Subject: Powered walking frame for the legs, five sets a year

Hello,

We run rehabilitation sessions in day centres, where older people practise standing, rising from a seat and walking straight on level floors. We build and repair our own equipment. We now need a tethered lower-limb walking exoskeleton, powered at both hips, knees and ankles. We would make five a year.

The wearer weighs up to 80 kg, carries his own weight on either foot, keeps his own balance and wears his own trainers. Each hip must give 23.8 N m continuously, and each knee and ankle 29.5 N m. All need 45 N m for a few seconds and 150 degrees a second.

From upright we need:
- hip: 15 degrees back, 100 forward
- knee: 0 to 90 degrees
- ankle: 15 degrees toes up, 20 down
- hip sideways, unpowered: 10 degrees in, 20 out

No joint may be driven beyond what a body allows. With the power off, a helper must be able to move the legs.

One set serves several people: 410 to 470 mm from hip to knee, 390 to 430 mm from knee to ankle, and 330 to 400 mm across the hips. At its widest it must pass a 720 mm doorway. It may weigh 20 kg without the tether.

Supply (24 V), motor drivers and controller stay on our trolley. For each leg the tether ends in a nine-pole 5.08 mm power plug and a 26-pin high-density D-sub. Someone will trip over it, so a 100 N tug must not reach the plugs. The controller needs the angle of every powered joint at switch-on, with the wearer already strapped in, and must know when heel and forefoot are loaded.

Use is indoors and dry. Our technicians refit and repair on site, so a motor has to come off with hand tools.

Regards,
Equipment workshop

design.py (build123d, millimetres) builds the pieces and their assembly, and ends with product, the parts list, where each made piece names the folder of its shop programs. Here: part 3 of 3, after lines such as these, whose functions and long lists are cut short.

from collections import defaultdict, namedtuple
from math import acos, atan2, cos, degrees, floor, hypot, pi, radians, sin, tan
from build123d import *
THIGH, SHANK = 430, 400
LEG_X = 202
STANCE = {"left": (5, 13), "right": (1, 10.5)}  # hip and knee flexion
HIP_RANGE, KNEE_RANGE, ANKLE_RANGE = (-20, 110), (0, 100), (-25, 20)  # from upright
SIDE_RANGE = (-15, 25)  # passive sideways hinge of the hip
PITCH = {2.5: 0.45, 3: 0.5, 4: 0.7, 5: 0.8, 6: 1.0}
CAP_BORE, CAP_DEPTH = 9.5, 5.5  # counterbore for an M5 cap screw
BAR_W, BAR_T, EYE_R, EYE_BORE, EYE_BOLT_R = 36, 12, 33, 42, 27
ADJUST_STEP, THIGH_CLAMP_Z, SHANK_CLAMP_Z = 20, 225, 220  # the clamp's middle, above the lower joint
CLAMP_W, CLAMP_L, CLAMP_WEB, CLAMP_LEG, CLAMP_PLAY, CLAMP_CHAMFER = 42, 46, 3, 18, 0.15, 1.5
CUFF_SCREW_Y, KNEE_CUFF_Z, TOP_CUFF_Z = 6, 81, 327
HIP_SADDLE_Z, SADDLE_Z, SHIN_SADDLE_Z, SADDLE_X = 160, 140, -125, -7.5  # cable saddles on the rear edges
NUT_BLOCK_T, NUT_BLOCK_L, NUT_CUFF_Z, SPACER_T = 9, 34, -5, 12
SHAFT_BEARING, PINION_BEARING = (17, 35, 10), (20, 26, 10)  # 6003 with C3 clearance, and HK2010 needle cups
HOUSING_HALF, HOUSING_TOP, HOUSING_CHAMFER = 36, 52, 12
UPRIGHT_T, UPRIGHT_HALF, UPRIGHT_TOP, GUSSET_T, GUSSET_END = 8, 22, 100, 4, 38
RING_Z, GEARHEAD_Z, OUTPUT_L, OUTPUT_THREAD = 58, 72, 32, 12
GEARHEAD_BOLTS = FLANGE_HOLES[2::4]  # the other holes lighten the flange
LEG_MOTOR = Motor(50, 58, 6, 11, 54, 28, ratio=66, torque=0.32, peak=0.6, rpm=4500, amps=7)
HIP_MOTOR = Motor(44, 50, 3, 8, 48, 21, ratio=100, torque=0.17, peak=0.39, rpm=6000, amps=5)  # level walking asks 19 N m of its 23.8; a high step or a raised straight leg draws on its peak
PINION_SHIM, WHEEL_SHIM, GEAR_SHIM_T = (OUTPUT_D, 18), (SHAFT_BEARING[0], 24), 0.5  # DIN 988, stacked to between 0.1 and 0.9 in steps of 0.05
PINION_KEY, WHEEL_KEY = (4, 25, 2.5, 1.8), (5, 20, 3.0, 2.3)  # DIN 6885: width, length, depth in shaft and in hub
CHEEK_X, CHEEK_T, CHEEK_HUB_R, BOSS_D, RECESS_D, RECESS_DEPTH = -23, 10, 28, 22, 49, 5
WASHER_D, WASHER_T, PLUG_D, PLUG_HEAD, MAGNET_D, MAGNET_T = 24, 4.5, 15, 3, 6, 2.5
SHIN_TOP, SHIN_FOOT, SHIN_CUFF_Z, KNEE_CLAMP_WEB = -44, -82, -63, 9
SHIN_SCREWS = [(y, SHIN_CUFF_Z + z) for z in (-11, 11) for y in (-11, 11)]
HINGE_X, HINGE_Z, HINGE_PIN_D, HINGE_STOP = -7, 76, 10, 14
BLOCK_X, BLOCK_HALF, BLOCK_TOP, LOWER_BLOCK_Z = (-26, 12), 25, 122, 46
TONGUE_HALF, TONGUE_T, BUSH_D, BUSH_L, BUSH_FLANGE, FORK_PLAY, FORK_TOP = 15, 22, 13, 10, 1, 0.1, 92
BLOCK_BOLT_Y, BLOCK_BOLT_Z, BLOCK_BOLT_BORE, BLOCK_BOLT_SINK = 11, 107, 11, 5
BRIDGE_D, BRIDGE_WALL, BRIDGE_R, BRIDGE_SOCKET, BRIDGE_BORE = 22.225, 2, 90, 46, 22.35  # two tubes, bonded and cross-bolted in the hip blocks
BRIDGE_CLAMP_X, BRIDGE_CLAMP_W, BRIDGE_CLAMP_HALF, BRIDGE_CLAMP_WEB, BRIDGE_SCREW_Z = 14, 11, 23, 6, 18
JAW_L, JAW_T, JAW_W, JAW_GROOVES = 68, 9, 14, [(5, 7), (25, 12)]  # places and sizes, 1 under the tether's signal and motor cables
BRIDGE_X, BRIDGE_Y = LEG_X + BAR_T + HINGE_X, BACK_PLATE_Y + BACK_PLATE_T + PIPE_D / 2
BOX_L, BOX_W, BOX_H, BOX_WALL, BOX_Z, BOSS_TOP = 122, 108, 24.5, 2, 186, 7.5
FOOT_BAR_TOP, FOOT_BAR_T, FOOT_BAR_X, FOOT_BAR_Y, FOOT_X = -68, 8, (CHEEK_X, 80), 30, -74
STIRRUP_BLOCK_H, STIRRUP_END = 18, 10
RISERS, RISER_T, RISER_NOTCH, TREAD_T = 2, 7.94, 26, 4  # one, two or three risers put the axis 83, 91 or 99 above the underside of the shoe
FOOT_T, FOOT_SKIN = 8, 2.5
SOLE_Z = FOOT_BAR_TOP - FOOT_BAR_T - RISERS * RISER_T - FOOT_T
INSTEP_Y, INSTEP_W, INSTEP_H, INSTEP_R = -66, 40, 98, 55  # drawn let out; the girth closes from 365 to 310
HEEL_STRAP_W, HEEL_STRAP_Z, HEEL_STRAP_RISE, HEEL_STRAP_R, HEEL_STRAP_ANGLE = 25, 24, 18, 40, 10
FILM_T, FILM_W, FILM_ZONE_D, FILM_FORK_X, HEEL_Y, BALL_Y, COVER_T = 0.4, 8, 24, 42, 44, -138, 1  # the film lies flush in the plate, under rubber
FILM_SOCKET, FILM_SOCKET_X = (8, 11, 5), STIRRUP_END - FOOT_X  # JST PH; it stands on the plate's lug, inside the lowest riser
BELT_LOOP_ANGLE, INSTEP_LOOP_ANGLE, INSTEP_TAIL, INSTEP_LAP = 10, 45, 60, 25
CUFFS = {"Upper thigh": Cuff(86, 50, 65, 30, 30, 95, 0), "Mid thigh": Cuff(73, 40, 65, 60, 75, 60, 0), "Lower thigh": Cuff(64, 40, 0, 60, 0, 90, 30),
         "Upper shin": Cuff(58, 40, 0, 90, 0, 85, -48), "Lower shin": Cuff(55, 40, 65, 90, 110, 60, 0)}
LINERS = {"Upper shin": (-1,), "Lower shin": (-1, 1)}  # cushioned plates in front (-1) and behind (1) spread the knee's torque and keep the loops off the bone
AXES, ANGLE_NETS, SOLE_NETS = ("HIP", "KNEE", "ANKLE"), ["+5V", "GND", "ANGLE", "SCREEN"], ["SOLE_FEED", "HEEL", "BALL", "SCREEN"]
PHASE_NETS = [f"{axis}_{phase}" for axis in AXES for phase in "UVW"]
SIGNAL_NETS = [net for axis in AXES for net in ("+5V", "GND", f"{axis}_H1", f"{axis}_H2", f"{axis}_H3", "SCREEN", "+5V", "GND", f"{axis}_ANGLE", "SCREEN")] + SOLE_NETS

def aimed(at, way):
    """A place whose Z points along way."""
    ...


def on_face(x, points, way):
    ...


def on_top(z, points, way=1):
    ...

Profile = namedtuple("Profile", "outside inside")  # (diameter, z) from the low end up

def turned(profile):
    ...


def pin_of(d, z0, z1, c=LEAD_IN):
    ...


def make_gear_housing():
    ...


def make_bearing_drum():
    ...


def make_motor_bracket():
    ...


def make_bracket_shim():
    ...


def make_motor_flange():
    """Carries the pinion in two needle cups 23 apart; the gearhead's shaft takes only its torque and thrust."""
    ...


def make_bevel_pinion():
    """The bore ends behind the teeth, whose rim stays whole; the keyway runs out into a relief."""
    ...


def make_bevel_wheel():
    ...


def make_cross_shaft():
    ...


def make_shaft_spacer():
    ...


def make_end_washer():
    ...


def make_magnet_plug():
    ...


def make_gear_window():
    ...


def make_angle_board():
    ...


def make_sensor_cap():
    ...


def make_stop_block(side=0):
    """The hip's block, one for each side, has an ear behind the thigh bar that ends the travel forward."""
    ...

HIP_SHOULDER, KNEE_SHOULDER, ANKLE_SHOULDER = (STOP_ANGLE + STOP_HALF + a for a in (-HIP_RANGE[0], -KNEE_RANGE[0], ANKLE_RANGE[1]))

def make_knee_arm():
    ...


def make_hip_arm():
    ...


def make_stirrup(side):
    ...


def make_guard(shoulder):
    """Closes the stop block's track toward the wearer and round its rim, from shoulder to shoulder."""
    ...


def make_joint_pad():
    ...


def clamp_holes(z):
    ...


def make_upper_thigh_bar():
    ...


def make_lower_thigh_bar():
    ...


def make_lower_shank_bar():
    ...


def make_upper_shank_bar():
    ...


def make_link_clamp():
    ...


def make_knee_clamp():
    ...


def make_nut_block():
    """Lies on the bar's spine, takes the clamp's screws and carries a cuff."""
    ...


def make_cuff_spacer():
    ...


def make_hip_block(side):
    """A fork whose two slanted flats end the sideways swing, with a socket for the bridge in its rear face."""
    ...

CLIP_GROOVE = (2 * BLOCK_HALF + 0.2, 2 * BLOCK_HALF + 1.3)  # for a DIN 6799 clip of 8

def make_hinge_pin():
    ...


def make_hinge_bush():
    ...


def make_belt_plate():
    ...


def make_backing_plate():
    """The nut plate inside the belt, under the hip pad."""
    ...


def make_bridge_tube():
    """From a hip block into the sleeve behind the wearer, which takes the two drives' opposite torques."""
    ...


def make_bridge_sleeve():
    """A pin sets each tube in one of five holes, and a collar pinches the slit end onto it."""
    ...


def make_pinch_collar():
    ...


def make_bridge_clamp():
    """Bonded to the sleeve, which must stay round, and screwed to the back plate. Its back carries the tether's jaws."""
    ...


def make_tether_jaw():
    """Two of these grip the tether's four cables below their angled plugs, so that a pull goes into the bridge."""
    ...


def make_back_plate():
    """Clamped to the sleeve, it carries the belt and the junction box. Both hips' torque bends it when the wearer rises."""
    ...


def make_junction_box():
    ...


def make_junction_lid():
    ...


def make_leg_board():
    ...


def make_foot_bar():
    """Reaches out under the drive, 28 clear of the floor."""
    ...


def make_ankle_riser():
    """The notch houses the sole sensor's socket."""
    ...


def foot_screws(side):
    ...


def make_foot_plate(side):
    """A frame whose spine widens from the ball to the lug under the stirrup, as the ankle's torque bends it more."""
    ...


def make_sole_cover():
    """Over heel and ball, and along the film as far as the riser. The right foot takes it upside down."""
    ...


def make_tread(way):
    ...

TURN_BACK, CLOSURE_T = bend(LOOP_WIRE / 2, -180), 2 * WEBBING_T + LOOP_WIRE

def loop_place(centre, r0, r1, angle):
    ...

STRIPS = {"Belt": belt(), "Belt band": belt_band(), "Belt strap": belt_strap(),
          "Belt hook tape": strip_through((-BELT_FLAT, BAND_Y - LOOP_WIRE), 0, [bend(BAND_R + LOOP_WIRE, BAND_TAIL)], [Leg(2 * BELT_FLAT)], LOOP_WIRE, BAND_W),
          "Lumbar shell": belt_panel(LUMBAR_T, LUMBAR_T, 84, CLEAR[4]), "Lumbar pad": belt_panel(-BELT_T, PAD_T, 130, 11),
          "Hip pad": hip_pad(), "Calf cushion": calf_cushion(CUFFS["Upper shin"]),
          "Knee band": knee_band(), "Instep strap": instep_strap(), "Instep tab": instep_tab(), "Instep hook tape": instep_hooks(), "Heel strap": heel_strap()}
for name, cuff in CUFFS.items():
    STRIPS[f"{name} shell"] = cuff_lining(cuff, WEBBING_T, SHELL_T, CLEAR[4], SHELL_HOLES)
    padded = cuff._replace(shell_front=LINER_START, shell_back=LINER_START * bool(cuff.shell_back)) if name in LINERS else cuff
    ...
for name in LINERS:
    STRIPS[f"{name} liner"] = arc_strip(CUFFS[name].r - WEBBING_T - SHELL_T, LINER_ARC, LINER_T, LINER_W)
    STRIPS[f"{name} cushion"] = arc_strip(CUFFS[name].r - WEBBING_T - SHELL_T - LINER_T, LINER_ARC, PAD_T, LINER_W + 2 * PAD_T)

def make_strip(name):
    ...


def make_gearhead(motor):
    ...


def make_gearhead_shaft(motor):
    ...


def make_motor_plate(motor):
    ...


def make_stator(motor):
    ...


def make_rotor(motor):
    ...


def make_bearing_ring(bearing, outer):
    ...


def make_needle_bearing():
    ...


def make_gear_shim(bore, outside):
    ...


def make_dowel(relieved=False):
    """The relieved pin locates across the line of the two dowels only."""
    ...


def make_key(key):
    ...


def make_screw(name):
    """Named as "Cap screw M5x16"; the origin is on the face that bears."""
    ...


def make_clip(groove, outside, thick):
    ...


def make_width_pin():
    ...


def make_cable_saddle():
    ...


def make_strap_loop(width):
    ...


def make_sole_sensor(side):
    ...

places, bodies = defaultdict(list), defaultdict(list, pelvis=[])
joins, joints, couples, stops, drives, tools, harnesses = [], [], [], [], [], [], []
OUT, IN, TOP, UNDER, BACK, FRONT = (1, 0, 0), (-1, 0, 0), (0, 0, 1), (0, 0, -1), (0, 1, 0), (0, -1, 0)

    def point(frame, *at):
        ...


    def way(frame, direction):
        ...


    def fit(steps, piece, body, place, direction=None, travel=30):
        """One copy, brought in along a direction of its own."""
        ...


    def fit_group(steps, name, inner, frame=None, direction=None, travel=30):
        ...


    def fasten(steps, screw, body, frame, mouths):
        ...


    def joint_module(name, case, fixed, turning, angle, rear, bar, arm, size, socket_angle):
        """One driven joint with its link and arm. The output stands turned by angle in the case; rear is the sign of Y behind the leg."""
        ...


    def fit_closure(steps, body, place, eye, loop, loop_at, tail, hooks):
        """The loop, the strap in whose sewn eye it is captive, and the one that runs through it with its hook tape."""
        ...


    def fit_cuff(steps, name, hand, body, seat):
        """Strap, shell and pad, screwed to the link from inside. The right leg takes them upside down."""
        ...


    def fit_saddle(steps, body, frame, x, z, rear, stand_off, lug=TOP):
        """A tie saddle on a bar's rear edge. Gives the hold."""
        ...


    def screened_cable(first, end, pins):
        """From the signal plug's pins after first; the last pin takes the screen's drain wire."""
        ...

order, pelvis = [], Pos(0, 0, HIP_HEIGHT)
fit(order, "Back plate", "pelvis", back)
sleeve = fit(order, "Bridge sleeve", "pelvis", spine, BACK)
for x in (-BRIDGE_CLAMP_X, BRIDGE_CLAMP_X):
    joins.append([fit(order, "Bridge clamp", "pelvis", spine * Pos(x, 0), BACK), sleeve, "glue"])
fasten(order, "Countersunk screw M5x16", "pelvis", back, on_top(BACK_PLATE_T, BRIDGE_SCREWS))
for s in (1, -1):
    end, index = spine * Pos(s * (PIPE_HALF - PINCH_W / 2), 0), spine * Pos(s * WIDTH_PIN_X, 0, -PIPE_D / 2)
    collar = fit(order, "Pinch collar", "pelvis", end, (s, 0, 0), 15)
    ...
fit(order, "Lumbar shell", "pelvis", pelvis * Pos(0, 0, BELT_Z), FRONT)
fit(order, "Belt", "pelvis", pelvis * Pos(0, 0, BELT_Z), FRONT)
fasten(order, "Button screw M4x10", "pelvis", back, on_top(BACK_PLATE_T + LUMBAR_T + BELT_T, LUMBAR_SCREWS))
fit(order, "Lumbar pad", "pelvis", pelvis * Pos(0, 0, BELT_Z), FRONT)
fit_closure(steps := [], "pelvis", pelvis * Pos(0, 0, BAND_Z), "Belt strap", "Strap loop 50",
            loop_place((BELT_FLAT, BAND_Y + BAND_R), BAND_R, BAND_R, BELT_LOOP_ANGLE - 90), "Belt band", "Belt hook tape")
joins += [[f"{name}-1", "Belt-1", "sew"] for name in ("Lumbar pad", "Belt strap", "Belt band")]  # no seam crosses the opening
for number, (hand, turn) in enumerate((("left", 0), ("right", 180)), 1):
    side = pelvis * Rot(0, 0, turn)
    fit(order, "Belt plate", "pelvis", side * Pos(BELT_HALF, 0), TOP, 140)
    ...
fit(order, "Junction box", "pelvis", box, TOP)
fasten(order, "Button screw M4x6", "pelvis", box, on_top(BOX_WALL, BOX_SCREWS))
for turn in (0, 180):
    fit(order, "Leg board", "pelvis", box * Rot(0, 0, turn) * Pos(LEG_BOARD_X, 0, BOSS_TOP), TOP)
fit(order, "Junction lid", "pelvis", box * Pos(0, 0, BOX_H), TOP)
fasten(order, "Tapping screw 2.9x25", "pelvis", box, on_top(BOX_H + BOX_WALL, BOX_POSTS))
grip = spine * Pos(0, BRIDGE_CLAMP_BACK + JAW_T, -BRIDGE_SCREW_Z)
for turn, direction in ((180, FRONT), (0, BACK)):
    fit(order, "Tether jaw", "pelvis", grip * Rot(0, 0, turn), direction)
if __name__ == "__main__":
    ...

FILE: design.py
    fasten(order, "Cap screw M5x25", "pelvis", grip, [aimed((x, JAW_T, 0), BACK) for x in (-BRIDGE_CLAMP_X, BRIDGE_CLAMP_X)])

    # Legs
    for number, (hand, s) in enumerate((("left", 1), ("right", -1)), 1):
        hip_angle, knee_angle = STANCE[hand]
        ankle_angle = knee_angle - hip_angle
        yoke, thigh, shank, foot = (f"{hand} {link}" for link in ("hip yoke", "thigh", "shank", "foot"))
        upright = pelvis * Rot(0, 0, 90 - 90 * s) * Pos(LEG_X + BAR_T, 0)
        hip_case = upright * Rot(180 - s * hip_angle, 0, 0)
        knee_case = upright * Rot(-s * hip_angle, 0, 0) * Pos(-BAR_T, 0, -THIGH)
        shin = knee_case * Rot(s * knee_angle, 0, 0)
        ankle_case = shin * Pos(0, 0, -SHANK)
        stirrup = ankle_case * Rot(-s * ankle_angle, 0, 0) * Pos(0, s * FOOT_BAR_Y)
        sole = stirrup * Pos(FOOT_X, -s * FOOT_BAR_Y, SOLE_Z) * Rot(0, 0, 90 - 90 * s)

        joints.append({"name": f"{hand} hip side", "type": "hinge", "on": "pelvis", "moves": yoke, "at": point(upright, HINGE_X, 0, HINGE_Z), "axis": [0, -s, 0],
                       "range": list(SIDE_RANGE), "holds_by": "load", "lifted": True})  # swings freely with the wearer's lifted leg
        for name, on, moves, frame, axis, limits, angle in (("hip", yoke, thigh, hip_case, IN, HIP_RANGE, hip_angle), ("knee", thigh, shank, knee_case, OUT, KNEE_RANGE, knee_angle),
                                                            ("ankle", shank, foot, ankle_case, IN, ANKLE_RANGE, ankle_angle)):
            joints.append({"name": f"{hand} {name}", "type": "hinge", "on": on, "moves": moves, "at": point(frame, 0, 0, 0), "axis": axis, "range": [a - angle for a in limits]})
        hip = joint_module(f"{hand} hip", hip_case, thigh, yoke, s * hip_angle, -s, "Upper thigh bar", "Hip arm", "Hip", 180 + 45 * s)
        knee = joint_module(f"{hand} knee", knee_case, thigh, shank, s * knee_angle, s, "Lower thigh bar", "Knee arm", "Leg", 180 + 45 * s)
        ankle = joint_module(f"{hand} ankle", ankle_case, shank, foot, -s * ankle_angle, s, "Lower shank bar", f"Stirrup {hand}", "Leg", 180 + 45 * s)

        steps = hip["steps"]
        for end in (1, -1):
            bush = fit(steps, "Hinge bush", yoke, upright * aimed((HINGE_X, end * TONGUE_HALF, HINGE_Z), (0, -end, 0)), UNDER, 25)
            joins.append([bush, hip["arm"], "press"])
        stops += [*[{"joint": f"{hand} hip", "at": a - hip_angle, "between": [hip["arm"], hip["stop"]]} for a in HIP_RANGE],
                  *[{"joint": f"{hand} knee", "at": a - knee_angle, "between": [knee["arm"], knee["stop"]]} for a in KNEE_RANGE],
                  *[{"joint": f"{hand} ankle", "at": a - ankle_angle, "between": [ankle["arm"], ankle["stop"]]} for a in ANKLE_RANGE],
                  *[{"joint": f"{hand} hip side", "at": a, "between": [hip["arm"], f"Hip block {hand}-1"]} for a in SIDE_RANGE]]

        steps = ankle["steps"]
        fit(steps, "Foot bar", foot, stirrup * Pos(0, 0, FOOT_BAR_TOP), UNDER)
        for k in range(1, RISERS + 1):
            fit(steps, "Ankle riser", foot, stirrup * Pos(0, 0, FOOT_BAR_TOP - FOOT_BAR_T - k * RISER_T), UNDER)
        shoe, deck = [], sole * Pos(0, 0, FOOT_T)
        plate = fit(shoe, f"Foot plate {hand}", foot, sole)
        film = fit(shoe, f"Sole sensor {hand}", foot, deck, TOP, 10)
        cover = fit(shoe, "Sole cover", foot, deck * Pos(0, 0, COVER_T * (s < 0)) * Rot(0, 90 - 90 * s, 0), (0, 0, s), 10)
        treads = [fit(shoe, tread, foot, sole * Pos(0, 0, -TREAD_T), UNDER) for tread in ("Heel tread", "Fore tread")]
        roots = fit_closure(shoe, foot, deck * Pos(0, INSTEP_Y) * Rot(0, 0, 90 - 90 * s) * Rot(90, 0, 0), "Instep tab", "Strap loop 40",
                            loop_place((0, INSTEP_H - INSTEP_R), INSTEP_R, INSTEP_R, INSTEP_LOOP_ANGLE), "Instep strap", "Instep hook tape")
        heel = fit(shoe, "Heel strap", foot, deck * Pos(0, 0, HEEL_STRAP_Z), BACK, 45)
        joins += [[piece, plate, "glue"] for piece in (film, cover, *treads)] + [[heel, root, "sew"] for root in roots]
        fit_group(steps, f"{hand} sole", shoe, sole, UNDER, 110)
        fasten(steps, "Countersunk screw M5x50", foot, sole, on_top(0, foot_screws(s), -1))

        steps = knee["steps"]
        fit(steps, "Upper shank bar", shank, shin, UNDER, 45)
        fit(steps, "Knee clamp", shank, shin * Pos(BAR_T, 0, SHIN_CUFF_Z), OUT)
        fasten(steps, "Cap screw M5x25", shank, shin, on_face(BAR_T + KNEE_CLAMP_WEB - CAP_DEPTH, SHIN_SCREWS, 1))
        for module, name, body, frame, direction, z in ((ankle, "ankle", shank, ankle_case, IN, SHANK_CLAMP_Z), (hip, "hip", thigh, knee_case, OUT, THIGH_CLAMP_Z)):
            fit_group(steps, f"{hand} {name} module", module["steps"], frame, direction, 40)
            fit(steps, "Link clamp", body, frame * Pos(BAR_T, 0, z), OUT)
            fit(steps, "Nut block", body, frame * Pos(-BAR_T, 0, z), IN)
            fasten(steps, "Button screw M6x35", body, frame, on_face(BAR_T + CLAMP_WEB, clamp_holes(z), 1))
        holds = {"thigh top": fit_saddle(steps, thigh, hip_case, SADDLE_X, HIP_SADDLE_Z, -s, 6.6),
                 "thigh foot": fit_saddle(steps, thigh, knee_case, SADDLE_X, SADDLE_Z, s, 5.6, UNDER),
                 "shank top": fit_saddle(steps, shank, shin, SADDLE_X + BAR_T, SHIN_SADDLE_Z, s, 4.4),
                 "shank foot": fit_saddle(steps, shank, ankle_case, SADDLE_X, SADDLE_Z, s, 4.4, UNDER)}
        block_face = -BAR_T - NUT_BLOCK_T
        fit(steps, "Cuff spacer", thigh, knee_case * Pos(-BAR_T, 0, KNEE_CUFF_Z), IN)
        fit_cuff(steps, "Upper thigh", hand, thigh, knee_case * Pos(-BAR_T, 0, TOP_CUFF_Z))
        fit_cuff(steps, "Mid thigh", hand, thigh, knee_case * Pos(block_face, 0, THIGH_CLAMP_Z + NUT_CUFF_Z))
        strap = fit_cuff(steps, "Lower thigh", hand, thigh, knee_case * Pos(-BAR_T - SPACER_T, 0, KNEE_CUFF_Z))
        fit_cuff(steps, "Upper shin", hand, shank, shin * Pos(CHEEK_X, 0, SHIN_CUFF_Z))
        fit_cuff(steps, "Lower shin", hand, shank, ankle_case * Pos(block_face, 0, SHANK_CLAMP_Z + NUT_CUFF_Z))
        band = fit(steps, "Knee band", thigh, knee_case * Pos(-BAR_T - SPACER_T - CUFFS["Lower thigh"].r - CLOSURE_T * (s < 0), 0, KNEE_CUFF_Z) * Rot(0, 0, 90 - 90 * s), FRONT)
        joins.append([band, strap, "sew"])  # its inner end clings to the tab by a hook patch, which is not drawn

        fit_group(order, f"{hand} leg", steps, upright, OUT, 250)
        fit(order, "Hinge pin", "pelvis", upright * aimed((HINGE_X, -s * BLOCK_HALF, HINGE_Z), (0, s, 0)), UNDER, 60)
        fit(order, "Hinge clip", "pelvis", upright * Plane((HINGE_X, s * (CLIP_GROOVE[0] + 0.05 - BLOCK_HALF), HINGE_Z), x_dir=IN, z_dir=(0, s, 0)).location, IN, 15)
        tools.append({"on": plate, "at": point(deck, 0, 0, 0), "payload_kg": 1.6})  # a foot and shoe; the 80 kg wearer bears his own weight and is assisted through the cuffs

        # Supply and stop circuit stand on the trolley. The tether's screened cables are screwed to J2 (MSTBV 2,5 HC with flanges, 16 A) and J4 (D-sub HD 26) of each leg board.
        #   The legs cannot be crossed: coding keys shut pole 1 of J2 and socket 25 of J4 on the left board, pole 9 and socket 26 on the right.
        # 24 V, 1 kW -> safety relay (the stop button cuts it) -> six servo drivers, which limit the phase current -> J2 -> J1 -> three AWG16 phases to each motor:
        #   7 A rated and 13 A for seconds at knee and ankle, 5 A and 11.5 A at the hip. There are no brakes or fans.
        # 5 V, 0.1 A a leg, from the controller -> J4 -> F1 -> J3 -> a screened cable each to the Hall sensors, angle boards and sole sensor, whose signals go back the same way.
        #   The sole sensor is fed through R3, so a short at the foot leaves the other sensors working.
        #   The screens end on idle pins at the sensors and are earthed only through J4's shell. The relay's loop runs through J4, so a loose signal plug cuts the drives.
        ends = {"power": {"board": f"Leg board-{number}", "ref": "J1", "amps": 16}, "signal": {"board": f"Leg board-{number}", "ref": "J3"},
                "sole": {"on": film, "by": "JST PH 4", "at": point(deck, s * FILM_SOCKET_X, FOOT_BAR_Y, FILM_SOCKET[2] / 2), "out": [s, 0, 0], "row": BACK}}
        on_bridge = pelvis * Pos(0, 0, BLOCK_BOLT_Z) * Rot(0, 90 - 90 * s, 0) * Pos(BRIDGE_X - BRIDGE_R, BRIDGE_Y - BRIDGE_R) * Rot(0, 0, -30)
        holds |= {"fork": {"at": point(pelvis, s * 118, BRIDGE_Y + 8, BOX_Z - 20), "along": [s * 0.6, 0, -0.8]},
                  "bridge": {"tie": f"Bridge tube-{number}", "at": point(on_bridge, 0, BRIDGE_R + BRIDGE_D / 2 + 6.6, 0), "along": way(on_bridge, (1, 0, -0.5 * s))},
                  "heel": {"tie": f"Foot bar-{number}", "at": point(stirrup, STIRRUP_END + 55, s * (BAR_W / 2 + 2.2), FOOT_BAR_TOP - FOOT_BAR_T / 2), "along": way(stirrup, (1, 0, 1))}}
        led = lambda frame, rear, *spots: [point(frame, x, rear * y, z) for x, y, z in spots]
        runs = [["power", 55 if s > 0 else 70, "fork"], ["signal", 85 if s > 0 else 61, "fork"],
                {"via": ["fork", 105, point(pelvis, s * 140, BRIDGE_Y + 30, BLOCK_BOLT_Z + 25), "bridge",  # slack for the widest pelvis
                         430, *led(upright, s, (25, 110, 40), (5, 75, -60)), "thigh top",
                         195, *led(knee_case, s, (-15, 75, 215)), "thigh foot",  # slack for the longest thigh
                         335, *led(knee_case, s, (40, 55, 65), (65, 70, 0), (45, 55, -60)), "shank top",
                         160, *led(ankle_case, s, (-15, 62, 208)), "shank foot",  # slack for the longest shank
                         275, *led(ankle_case, s, (15, 55, 50), (80, 62, -25)), "heel", 62, *led(stirrup, s, (40, 10, -86)), "sole"], "cover": "braid"}]
        wires, cables = [], [screened_cable(len(SIGNAL_NETS) - 4, "sole", range(1, 5))]
        for k, (axis, module, case, rear, hold) in enumerate(zip(AXES, (hip, knee, ankle), (hip_case, knee_case, ankle_case), (-s, s, s), ("thigh top", "thigh foot", "shank foot"))):
            motor, sensor, tape, gusset = (f"{axis.lower()} {what}" for what in ("motor", "sensor", "housing", "gusset"))
            ends |= {motor: module["motor"], sensor: module["sensor"]}
            holds[tape] = {"by": "tape", "on": module["housing"], "at": point(case, 45, rear * (HOUSING_HALF + 0.7), 35), "along": way(case, (-0.8, 0, 1))}
            holds[gusset] = {"by": "tape", "on": module["bracket"], "at": point(case, 8, rear * (UPRIGHT_HALF + 3.7), 86), "along": way(case, (-0.5, -0.12 * rear, 1))}
            length, round_bar = (130, [(8, 48, 150), (0, 40, 185)]) if axis == "HIP" else (140, [(-2, -42, 130), (-17, -20, 121), (-17, 12, 114)])
            runs += [{"via": [motor, length, *led(case, rear, *round_bar), hold], "cover": "red sleeve"},
                     {"via": [sensor, 70, *led(case, rear, (68, 42, 6)), tape, 63, gusset, 130 if axis == "HIP" else 70, hold]}]
            wires += [[PHASE_NETS[3 * k + i], f"power.{3 * k + i + 1}", f"{motor}.{i + 1}", f"AWG16 PTFE {colour}", module["amps"]] for i, colour in enumerate(("brown", "orange", "yellow"))]
            cables += [screened_cable(10 * k, motor, range(4, 10)), screened_cable(10 * k + 6, sensor, range(1, 5))]
        harnesses.append({"name": f"{hand.title()} leg", "ends": ends, "holds": holds, "runs": runs, "wires": wires, "cables": cables})

    def copies(piece, shape):
        return [place * shape for place in places[piece]]

    assembly = Compound(children=[
        *copies("Back plate", make_back_plate()),  # Back plate
        *copies("Belt plate", make_belt_plate()),  # Belt plate
        *copies("Backing plate", make_backing_plate()),  # Backing plate
        *copies("Hip block left", make_hip_block(1)),  # Hip block left
        *copies("Hip block right", make_hip_block(-1)),  # Hip block right
        *copies("Bridge tube", make_bridge_tube()),  # Bridge tube
        *copies("Bridge sleeve", make_bridge_sleeve()),  # Bridge sleeve
        *copies("Pinch collar", make_pinch_collar()),  # Pinch collar
        *copies("Bridge clamp", make_bridge_clamp()),  # Bridge clamp
        *copies("Tether jaw", make_tether_jaw()),  # Tether jaw
        *copies("Hinge pin", make_hinge_pin()),  # Hinge pin
        *copies("Hinge bush", make_hinge_bush()),  # Hinge bush
        *copies("Hip stop left", make_stop_block(1)),  # Hip stop left
        *copies("Hip stop right", make_stop_block(-1)),  # Hip stop right
        *copies("Junction box", make_junction_box()),  # Junction box
        *copies("Junction lid", make_junction_lid()),  # Junction lid
        *copies("Leg board", make_leg_board()),  # Leg board
        *copies("Gear housing", make_gear_housing()),  # Gear housing
        *copies("Bearing drum", make_bearing_drum()),  # Bearing drum
        *copies("Motor bracket", make_motor_bracket()),  # Motor bracket
        *copies("Bracket shim", make_bracket_shim()),  # Bracket shim
        *copies("Motor flange", make_motor_flange()),  # Motor flange
        *copies("Bevel pinion", make_bevel_pinion()),  # Bevel pinion
        *copies("Bevel wheel", make_bevel_wheel()),  # Bevel wheel
        *copies("Cross shaft", make_cross_shaft()),  # Cross shaft
        *copies("Shaft spacer", make_shaft_spacer()),  # Shaft spacer
        *copies("End washer", make_end_washer()),  # End washer
        *copies("Magnet plug", make_magnet_plug()),  # Magnet plug
        *copies("Gear window", make_gear_window()),  # Gear window
        *copies("Angle board", make_angle_board()),  # Angle board
        *copies("Sensor cap", make_sensor_cap()),  # Sensor cap
        *copies("Stop block", make_stop_block()),  # Stop block
        *copies("Hip arm", make_hip_arm()),  # Hip arm
        *copies("Knee arm", make_knee_arm()),  # Knee arm
        *copies("Stirrup left", make_stirrup(1)),  # Stirrup left
        *copies("Stirrup right", make_stirrup(-1)),  # Stirrup right
        *copies("Joint guard", make_guard(max(HIP_SHOULDER, ANKLE_SHOULDER))),  # Joint guard
        *copies("Knee guard", make_guard(KNEE_SHOULDER)),  # Knee guard
        *copies("Joint pad", make_joint_pad()),  # Joint pad
        *copies("Upper thigh bar", make_upper_thigh_bar()),  # Upper thigh bar
        *copies("Lower thigh bar", make_lower_thigh_bar()),  # Lower thigh bar
        *copies("Upper shank bar", make_upper_shank_bar()),  # Upper shank bar
        *copies("Lower shank bar", make_lower_shank_bar()),  # Lower shank bar
        *copies("Link clamp", make_link_clamp()),  # Link clamp
        *copies("Knee clamp", make_knee_clamp()),  # Knee clamp
        *copies("Nut block", make_nut_block()),  # Nut block
        *copies("Cuff spacer", make_cuff_spacer()),  # Cuff spacer
        *copies("Foot bar", make_foot_bar()),  # Foot bar
        *copies("Ankle riser", make_ankle_riser()),  # Ankle riser
        *copies("Foot plate left", make_foot_plate(1)),  # Foot plate left
        *copies("Foot plate right", make_foot_plate(-1)),  # Foot plate right
        *copies("Heel tread", make_tread(1)),  # Heel tread
        *copies("Fore tread", make_tread(-1)),  # Fore tread
        *copies("Sole cover", make_sole_cover()),  # Sole cover
        *copies("Belt", make_strip("Belt")),  # Belt
        *copies("Belt band", make_strip("Belt band")),  # Belt band
        *copies("Belt strap", make_strip("Belt strap")),  # Belt strap
        *copies("Lumbar shell", make_strip("Lumbar shell")),  # Lumbar shell
        *copies("Lumbar pad", make_strip("Lumbar pad")),  # Lumbar pad
        *copies("Hip pad", make_strip("Hip pad")),  # Hip pad
        *copies("Knee band", make_strip("Knee band")),  # Knee band
        *copies("Instep strap", make_strip("Instep strap")),  # Instep strap
        *copies("Instep tab", make_strip("Instep tab")),  # Instep tab
        *copies("Heel strap", make_strip("Heel strap")),  # Heel strap
        *copies("Upper thigh shell", make_strip("Upper thigh shell")),  # Upper thigh shell
        *copies("Upper thigh pad", make_strip("Upper thigh pad")),  # Upper thigh pad
        *copies("Upper thigh tab", make_strip("Upper thigh tab")),  # Upper thigh tab
        *copies("Upper thigh strap", make_strip("Upper thigh strap")),  # Upper thigh strap
        *copies("Mid thigh shell", make_strip("Mid thigh shell")),  # Mid thigh shell
        *copies("Mid thigh pad", make_strip("Mid thigh pad")),  # Mid thigh pad
        *copies("Mid thigh tab", make_strip("Mid thigh tab")),  # Mid thigh tab
        *copies("Mid thigh strap", make_strip("Mid thigh strap")),  # Mid thigh strap
        *copies("Lower thigh shell", make_strip("Lower thigh shell")),  # Lower thigh shell
        *copies("Lower thigh pad", make_strip("Lower thigh pad")),  # Lower thigh pad
        *copies("Lower thigh tab", make_strip("Lower thigh tab")),  # Lower thigh tab
        *copies("Lower thigh strap left", make_strip("Lower thigh strap left")),  # Lower thigh strap left
        *copies("Lower thigh strap right", make_strip("Lower thigh strap right")),  # Lower thigh strap right
        *copies("Upper shin shell", make_strip("Upper shin shell")),  # Upper shin shell
        *copies("Upper shin pad", make_strip("Upper shin pad")),  # Upper shin pad
        *copies("Upper shin liner", make_strip("Upper shin liner")),  # Upper shin liner
        *copies("Upper shin cushion", make_strip("Upper shin cushion")),  # Upper shin cushion
        *copies("Calf cushion", make_strip("Calf cushion")),  # Calf cushion
        *copies("Upper shin tab", make_strip("Upper shin tab")),  # Upper shin tab
        *copies("Upper shin strap left", make_strip("Upper shin strap left")),  # Upper shin strap left
        *copies("Upper shin strap right", make_strip("Upper shin strap right")),  # Upper shin strap right
        *copies("Lower shin shell", make_strip("Lower shin shell")),  # Lower shin shell
        *copies("Lower shin pad", make_strip("Lower shin pad")),  # Lower shin pad
        *copies("Lower shin liner", make_strip("Lower shin liner")),  # Lower shin liner
        *copies("Lower shin cushion", make_strip("Lower shin cushion")),  # Lower shin cushion
        *copies("Lower shin tab", make_strip("Lower shin tab")),  # Lower shin tab
        *copies("Lower shin strap", make_strip("Lower shin strap")),  # Lower shin strap
        *copies("Hip gearhead", make_gearhead(HIP_MOTOR)),  # Hip gearhead
        *copies("Hip gearhead shaft", make_gearhead_shaft(HIP_MOTOR)),  # Hip gearhead shaft
        *copies("Hip motor plate", make_motor_plate(HIP_MOTOR)),  # Hip motor plate
        *copies("Hip motor stator", make_stator(HIP_MOTOR)),  # Hip motor stator
        *copies("Hip motor rotor", make_rotor(HIP_MOTOR)),  # Hip motor rotor
        *copies("Leg gearhead", make_gearhead(LEG_MOTOR)),  # Leg gearhead
        *copies("Leg gearhead shaft", make_gearhead_shaft(LEG_MOTOR)),  # Leg gearhead shaft
        *copies("Leg motor plate", make_motor_plate(LEG_MOTOR)),  # Leg motor plate
        *copies("Leg motor stator", make_stator(LEG_MOTOR)),  # Leg motor stator
        *copies("Leg motor rotor", make_rotor(LEG_MOTOR)),  # Leg motor rotor
        *copies("Bearing 6003 outer", make_bearing_ring(SHAFT_BEARING, outer=True)),  # Bearing 6003 outer
        *copies("Bearing 6003 inner", make_bearing_ring(SHAFT_BEARING, outer=False)),  # Bearing 6003 inner
        *copies("Needle bearing", make_needle_bearing()),  # Needle bearing
        *copies("Wheel key", make_key(WHEEL_KEY)),  # Wheel key
        *copies("Pinion key", make_key(PINION_KEY)),  # Pinion key
        *copies("Wheel shim", make_gear_shim(*WHEEL_SHIM)),  # Wheel shim
        *copies("Pinion shim", make_gear_shim(*PINION_SHIM)),  # Pinion shim
        *copies("Dowel", make_dowel()),  # Dowel
        *copies("Diamond pin", make_dowel(relieved=True)),  # Diamond pin
        *copies("Magnet", turned(Profile(pin_of(MAGNET_D, 0, MAGNET_T, 0.2), []))),  # Magnet
        *copies("Hinge clip", make_clip(8, 16, 1)),  # Hinge clip
        *copies("Width pin", make_width_pin()),  # Width pin
        *copies("Width clip", make_clip(4, 9, 0.7)),  # Width clip
        *copies("Cable saddle", make_cable_saddle()),  # Cable saddle
        *copies("Strap loop 40", make_strap_loop(40)),  # Strap loop 40
        *copies("Strap loop 50", make_strap_loop(50)),  # Strap loop 50
        *copies("Belt hook tape", make_strip("Belt hook tape")),  # Belt hook tape
        *copies("Upper thigh hook tape", make_strip("Upper thigh hook tape")),  # Upper thigh hook tape
        *copies("Mid thigh hook tape", make_strip("Mid thigh hook tape")),  # Mid thigh hook tape
        *copies("Lower thigh hook tape", make_strip("Lower thigh hook tape")),  # Lower thigh hook tape
        *copies("Upper shin hook tape", make_strip("Upper shin hook tape")),  # Upper shin hook tape
        *copies("Lower shin hook tape", make_strip("Lower shin hook tape")),  # Lower shin hook tape
        *copies("Instep hook tape", make_strip("Instep hook tape")),  # Instep hook tape
        *copies("Sole sensor left", make_sole_sensor(1)),  # Sole sensor left
        *copies("Sole sensor right", make_sole_sensor(-1)),  # Sole sensor right
        *copies("Button screw M3x6", make_screw("Button screw M3x6")),  # Button screw M3x6
        *copies("Button screw M4x10", make_screw("Button screw M4x10")),  # Button screw M4x10
        *copies("Button screw M4x12", make_screw("Button screw M4x12")),  # Button screw M4x12
        *copies("Button screw M4x25", make_screw("Button screw M4x25")),  # Button screw M4x25
        *copies("Button screw M4x6", make_screw("Button screw M4x6")),  # Button screw M4x6
        *copies("Button screw M5x6", make_screw("Button screw M5x6")),  # Button screw M5x6
        *copies("Button screw M5x16", make_screw("Button screw M5x16")),  # Button screw M5x16
        *copies("Button screw M6x35", make_screw("Button screw M6x35")),  # Button screw M6x35
        *copies("Cap screw M2.5x10", make_screw("Cap screw M2.5x10")),  # Cap screw M2.5x10
        *copies("Cap screw M4x12", make_screw("Cap screw M4x12")),  # Cap screw M4x12
        *copies("Cap screw M4x16", make_screw("Cap screw M4x16")),  # Cap screw M4x16
        *copies("Cap screw M4x20", make_screw("Cap screw M4x20")),  # Cap screw M4x20
        *copies("Cap screw M5x12", make_screw("Cap screw M5x12")),  # Cap screw M5x12
        *copies("Cap screw M5x14", make_screw("Cap screw M5x14")),  # Cap screw M5x14
        *copies("Cap screw M5x16", make_screw("Cap screw M5x16")),  # Cap screw M5x16
        *copies("Cap screw M5x25", make_screw("Cap screw M5x25")),  # Cap screw M5x25
        *copies("Cap screw M5x30", make_screw("Cap screw M5x30")),  # Cap screw M5x30
        *copies("Cap screw M6x40", make_screw("Cap screw M6x40")),  # Cap screw M6x40
        *copies("Countersunk screw M5x16", make_screw("Countersunk screw M5x16")),  # Countersunk screw M5x16
        *copies("Countersunk screw M5x50", make_screw("Countersunk screw M5x50")),  # Countersunk screw M5x50
        *copies("Countersunk screw M6x20", make_screw("Countersunk screw M6x20")),  # Countersunk screw M6x20
        *copies("Tapping screw 2.9x25", make_screw("Tapping screw 2.9x25")),  # Tapping screw 2.9x25
    ])

    def made(name, material, finish):
        return {name: {"folder": name.lower().replace(" ", "_"), "material": material, "finish": finish}}

    pieces = {}
    for material, finish, names in (
            ("aluminium 6061-T6", "aluminium", ["Gear housing", "Motor bracket", "Motor flange", "Shaft spacer", "Magnet plug", "Upper thigh bar", "Lower thigh bar",
                                                "Upper shank bar", "Lower shank bar", "Link clamp", "Knee clamp", "Hip block left", "Hip block right", "Belt plate",
                                                "Bridge tube", "Bridge sleeve", "Bridge clamp", "Bracket shim", "Foot bar", "Ankle riser"]),
            ("aluminium 6061-T6", "#2b2b30 anodised", ["Bearing drum"]),
            ("aluminium 7075-T6", "aluminium", ["Hip arm", "Knee arm", "Stirrup left", "Stirrup right", "Foot plate left", "Foot plate right", "Nut block", "End washer",
                                                "Back plate", "Backing plate", "Pinch collar"]),
            ("aluminium 7075-T6", "#2b2b30 anodised", [f"{name} shell" for name in CUFFS]),
            ("case-hardening steel 16MnCr5", "steel", ["Bevel pinion", "Bevel wheel"]),
            ("alloy steel 42CrMo4", "blackened steel", ["Cross shaft", "Hinge pin"]),
            ("brass C360", "brass", ["Stop block", "Hip stop left", "Hip stop right"]),
            ("phosphor bronze", "bronze", ["Hinge bush"]),
            ("acrylic", "#2b2d28 plastic", ["Gear window"]),
            ("PA12", "#2a2a2c plastic", ["Sensor cap", "Cuff spacer", "Junction box", "Junction lid", "Tether jaw", "Joint guard", "Knee guard"]),
            ("FR4", "green plastic", ["Angle board", "Leg board"]),
            ("ABS", "black plastic", ["Lumbar shell", *[f"{name} liner" for name in LINERS]]),
            ("rubber NR", "black rubber", ["Heel tread", "Fore tread", "Sole cover"]),
            ("foam", "#262626 foam", ["Joint pad", *[name for name in STRIPS if name.endswith(("pad", "cushion"))]]),
            ("fabric", "#19191a fabric", ["Belt", "Instep tab", *[name for name in STRIPS if "strap" in name]]),
            ("fabric", "#5c5a55 fabric", ["Belt band", *[f"{name} tab" for name in CUFFS]]),
            ("fabric", "#d2401a fabric", ["Knee band"])):
        for name in names:
            pieces |= made(name, material, finish)
    for size, motor, grams in (("Hip", HIP_MOTOR, (240, 145, 15, 120, 72)), ("Leg", LEG_MOTOR, (270, 160, 40, 150, 100))):
        rating = f"24 V {5 * floor(motor.torque * motor.rpm * pi / 150)} W {motor.torque} N m {motor.rpm} rpm"
        for part, finish, mass in zip(("gearhead", "gearhead shaft", "motor plate", "motor stator", "motor rotor"), ("black paint", "steel", "aluminium", "#35200f plastic", "stainless steel"), grams):
            pieces[f"{size} {part}"] = {"bought": f"flat brushless gear motor {rating}, with Hall sensors and planetary gearbox {motor.ratio}:1", "finish": finish, "material": "steel", "grams": mass}
        pieces[f"{size} gearhead"]["threads"] = [{"male": False, "d": 5, "pitch": PITCH[5], "from": [x, y, 0], "to": [x, y, 13]} for x, y in GEARHEAD_BOLTS]
        pieces[f"{size} gearhead shaft"]["threads"] = [{"male": False, "d": 4, "pitch": PITCH[4], "from": [0, 0, -OUTPUT_L], "to": [0, 0, OUTPUT_THREAD - OUTPUT_L]}]
    STANDARDS = {"Cap": "ISO4762", "Button": "ISO7380", "Countersunk": "ISO10642", "Tapping": "TAPPING"}
    pieces |= {name: {"bought": f"{STANDARDS[name.split()[0]]} {name.split()[-1]}"} for name in places if " screw " in name}
    for name in ("Button screw M6x35", "Cap screw M6x40"):
        pieces[name]["finish"] = "zinc steel"
    pieces |= {f"Bearing 6003 {ring}": {"bought": "BEARING 6003", "grams": mass} for ring, mass in (("outer", 26), ("inner", 13))}  # ordered as 6003-2RS C3, since both rings are pressed
    pieces |= {name: {"bought": f"sew-on hook tape {strip.width} mm, cut to length", "finish": "#19191a fabric", "material": "fabric"} for name, strip in STRIPS.items() if "hook" in name}
    pieces |= {f"{gear} shim": {"bought": f"shim washer DIN 988 {bore}x{outside}x{GEAR_SHIM_T}, from a set of 0.1 to 0.5", "finish": "steel", "material": "steel"}
               for gear, (bore, outside) in (("Pinion", PINION_SHIM), ("Wheel", WHEEL_SHIM))}
    pieces |= {"Wheel key": {"bought": "parallel key DIN 6885 A 5x5x20", "finish": "steel", "material": "steel C45"},
               "Pinion key": {"bought": "parallel key DIN 6885 A 4x4x25", "finish": "steel", "material": "steel C45"},
               "Needle bearing": {"bought": "drawn cup needle roller bearing HK2010", "finish": "steel", "material": "steel", "grams": 12},
               "Diamond pin": {"bought": "diamond locating pin 4x12", "finish": "steel", "material": "steel"},
               "Dowel": {"bought": "ISO2338 4x12"}, "Hinge clip": {"bought": "DIN6799 8"}, "Width clip": {"bought": "DIN6799 4"},
               "Magnet": {"bought": "diametrally magnetised NdFeB disc magnet 6x2.5", "finish": "nickel", "material": "NdFeB", "grams": 0.53},
               "Width pin": {"bought": "clevis pin 5x30, grooved for a clip", "finish": "zinc steel", "material": "steel C45"},
               "Cable saddle": {"bought": "screw-on cable tie mount M3", "finish": "black plastic", "material": "PA6", "grams": 0.6},
               "Strap loop 40": {"bought": "webbing loop 40 mm", "finish": "nickel", "material": "steel", "grams": 6},
               "Strap loop 50": {"bought": "webbing loop 50 mm", "finish": "blackened steel", "material": "steel", "grams": 7}}
    pieces |= {f"Sole sensor {hand}": {"bought": f"force-sensing film 5 V with heel and ball zones, {hand}", "finish": "dark grey plastic", "material": "PET", "grams": 2} for hand in STANCE}

    def stride(seconds, **legs):
        """Hip, knee and ankle angles of each leg, from upright."""
        move = {}
        for hand, (hip_to, knee_to, ankle_to) in legs.items():
            hip_at, knee_at = STANCE[hand]
            move |= {f"{hand} hip": hip_to - hip_at, f"{hand} knee": knee_to - knee_at, f"{hand} ankle": ankle_to - knee_at + hip_at}
        return {"move": move, "seconds": seconds}

    SWING, STRIKE, SUPPORT, PUSH, MARCH = (25, 62, 8), (26, 8, -4), (5, 13, 8), (-14, 14, 8), (60, 95, 12)
    product = {
        "name": "Lower-limb walking exoskeleton", "yearly": 5, "pieces": pieces, "bodies": dict(bodies), "joins": joins, "joints": joints, "stops": stops,
        "couples": couples, "drives": drives, "tools": tools, "harnesses": harnesses,
        "carries": [{"on": [tool["on"]], "newtons": 785} for tool in tools],  # the wearer stands on either foot plate
        "balances": True,  # it walks, but the wearer keeps the balance
        "order": order,  # every screw into metal goes in with medium thread locker, which is not listed as a join
        "show": [stride(0.7, left=SWING, right=SUPPORT), stride(0.6, left=STRIKE, right=PUSH), stride(0.6, left=SUPPORT, right=SWING), stride(0.6, left=PUSH, right=STRIKE),
                 stride(1.0, left=MARCH, right=SUPPORT), stride(0.9, left=STRIKE, right=PUSH), stride(1.0, left=SUPPORT, right=MARCH),
                 stride(1.0, **{hand: (h, k, k - h) for hand, (h, k) in STANCE.items()})],
        "spec": {"grams": 15400, "volts": 24,
                 "loads": [{"joint": drive["joint"], "newton_metres": drive["rated"]} for drive in drives]
                 + [{"on": "Tether jaw-2", "newtons": 100, "way": BACK},  # a tug at the tether
                    {"on": plate, "newtons": 214, "way": TOP, "at": point(deck, 0, BALL_Y, 0)}]},  # the ankle's rated torque, at the ball
    }
